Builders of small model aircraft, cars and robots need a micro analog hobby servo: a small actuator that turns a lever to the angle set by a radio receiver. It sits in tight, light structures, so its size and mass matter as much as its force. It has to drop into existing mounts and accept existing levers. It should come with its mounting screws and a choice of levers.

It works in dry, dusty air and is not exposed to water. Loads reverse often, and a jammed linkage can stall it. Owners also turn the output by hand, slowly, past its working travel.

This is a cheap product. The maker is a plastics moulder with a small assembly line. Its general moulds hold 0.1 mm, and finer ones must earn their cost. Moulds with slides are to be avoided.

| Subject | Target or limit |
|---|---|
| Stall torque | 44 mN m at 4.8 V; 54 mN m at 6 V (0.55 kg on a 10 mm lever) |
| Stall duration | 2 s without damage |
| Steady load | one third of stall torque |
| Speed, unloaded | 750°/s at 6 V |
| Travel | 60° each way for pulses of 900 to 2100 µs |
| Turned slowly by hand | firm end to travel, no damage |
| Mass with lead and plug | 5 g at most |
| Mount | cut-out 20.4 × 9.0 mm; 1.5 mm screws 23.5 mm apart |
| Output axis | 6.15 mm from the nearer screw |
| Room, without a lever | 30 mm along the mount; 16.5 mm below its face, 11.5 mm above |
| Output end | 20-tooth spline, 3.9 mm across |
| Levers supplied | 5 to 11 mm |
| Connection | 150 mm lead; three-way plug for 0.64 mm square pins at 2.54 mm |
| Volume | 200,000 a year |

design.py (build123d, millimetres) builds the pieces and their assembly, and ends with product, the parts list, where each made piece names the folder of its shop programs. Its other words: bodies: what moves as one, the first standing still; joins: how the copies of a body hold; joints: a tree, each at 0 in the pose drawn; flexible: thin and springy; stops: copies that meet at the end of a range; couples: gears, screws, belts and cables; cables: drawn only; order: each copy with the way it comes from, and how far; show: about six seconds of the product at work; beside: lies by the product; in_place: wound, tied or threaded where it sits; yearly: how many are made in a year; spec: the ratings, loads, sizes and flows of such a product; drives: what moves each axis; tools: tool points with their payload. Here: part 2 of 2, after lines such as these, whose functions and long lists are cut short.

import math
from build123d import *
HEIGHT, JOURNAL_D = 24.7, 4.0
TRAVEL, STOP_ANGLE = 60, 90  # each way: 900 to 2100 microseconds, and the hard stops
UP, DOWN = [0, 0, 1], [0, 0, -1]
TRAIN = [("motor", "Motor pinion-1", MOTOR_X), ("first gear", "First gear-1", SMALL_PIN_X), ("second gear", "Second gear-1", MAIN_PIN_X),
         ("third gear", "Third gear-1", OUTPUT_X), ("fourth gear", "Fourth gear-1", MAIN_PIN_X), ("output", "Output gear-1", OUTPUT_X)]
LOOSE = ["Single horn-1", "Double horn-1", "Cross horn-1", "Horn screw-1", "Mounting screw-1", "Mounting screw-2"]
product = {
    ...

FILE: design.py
    # The lead is threaded through the bottom cap; all eight wires are soldered with the board standing outside the case, and it then
    # folds onto its pegs. The output gear is pushed on until it lands on the third gear, with an anvil under the sensor shaft's tail.
    "order": [
        {"put": ["Middle case-1"]},
        {"group": "motor", "steps": [{"put": ["Motor can-1", "Motor shaft-1"]}, {"put": ["Motor pinion-1"], "from": UP, "travel": 4}]},
        {"put": ["@motor"], "from": DOWN, "travel": 14},
        {"put": ["Potentiometer-1", "Potentiometer shaft-1"], "from": DOWN, "travel": 16},
        {"put": ["Main pin-1", "Small pin-1"], "from": UP, "travel": 5},
        *[{"put": [copy], "from": UP, "travel": 12 + 3 * k} for k, (_, copy, _) in enumerate([TRAIN[2], TRAIN[1], *TRAIN[3:]])],
        {"put": ["Grease-1"], "in_place": "poured"},
        {"put": ["Top cover-1"], "from": UP, "travel": 36},
        {"put": ["Insulating film-1"], "from": DOWN, "travel": 19},
        {"group": "board", "steps": [{"put": ["Control board-1"]}, {"put": ["Fuse-1"], "from": DOWN, "travel": 4}]},
        {"put": ["@board"], "from": DOWN, "travel": 17},
        {"put": ["Strain relief-1"], "in_place": "poured"},
        {"put": ["Bottom cap-1"], "from": DOWN, "travel": 22},
        {"put": ["Case screw-1", "Case screw-2"], "from": DOWN, "travel": 40},
        {"put": ["Lead seal-1"], "in_place": "poured"},
        {"put": ["Label-1"], "from": [0, -1, 0], "travel": 14},
        {"put": ["Label-2"], "from": [0, 1, 0], "travel": 14},
        {"put": ["Plug housing-1", "Plug contact-1", "Plug contact-2", "Plug contact-3"], "from": UP, "travel": 10},
        *[{"put": [copy], "from": UP, "travel": 10} for copy in LOOSE],
    ],
    "show": [{"move": {"output": angle}, "seconds": seconds} for angle, seconds in ((TRAVEL, 1), (-TRAVEL, 1.6), (TRAVEL / 2, 1.2), (-TRAVEL / 2, 1), (0, 1))],
    "beside": LOOSE,
    # 4.5 g with lead and plug, without the loose horns and screws
    "spec": {"grams": 4.5, "size": [None, None, HEIGHT], "volts": 6, "watts": 1.6, "loads": [{"joint": "output", "newton_metres": 0.054}]},
}
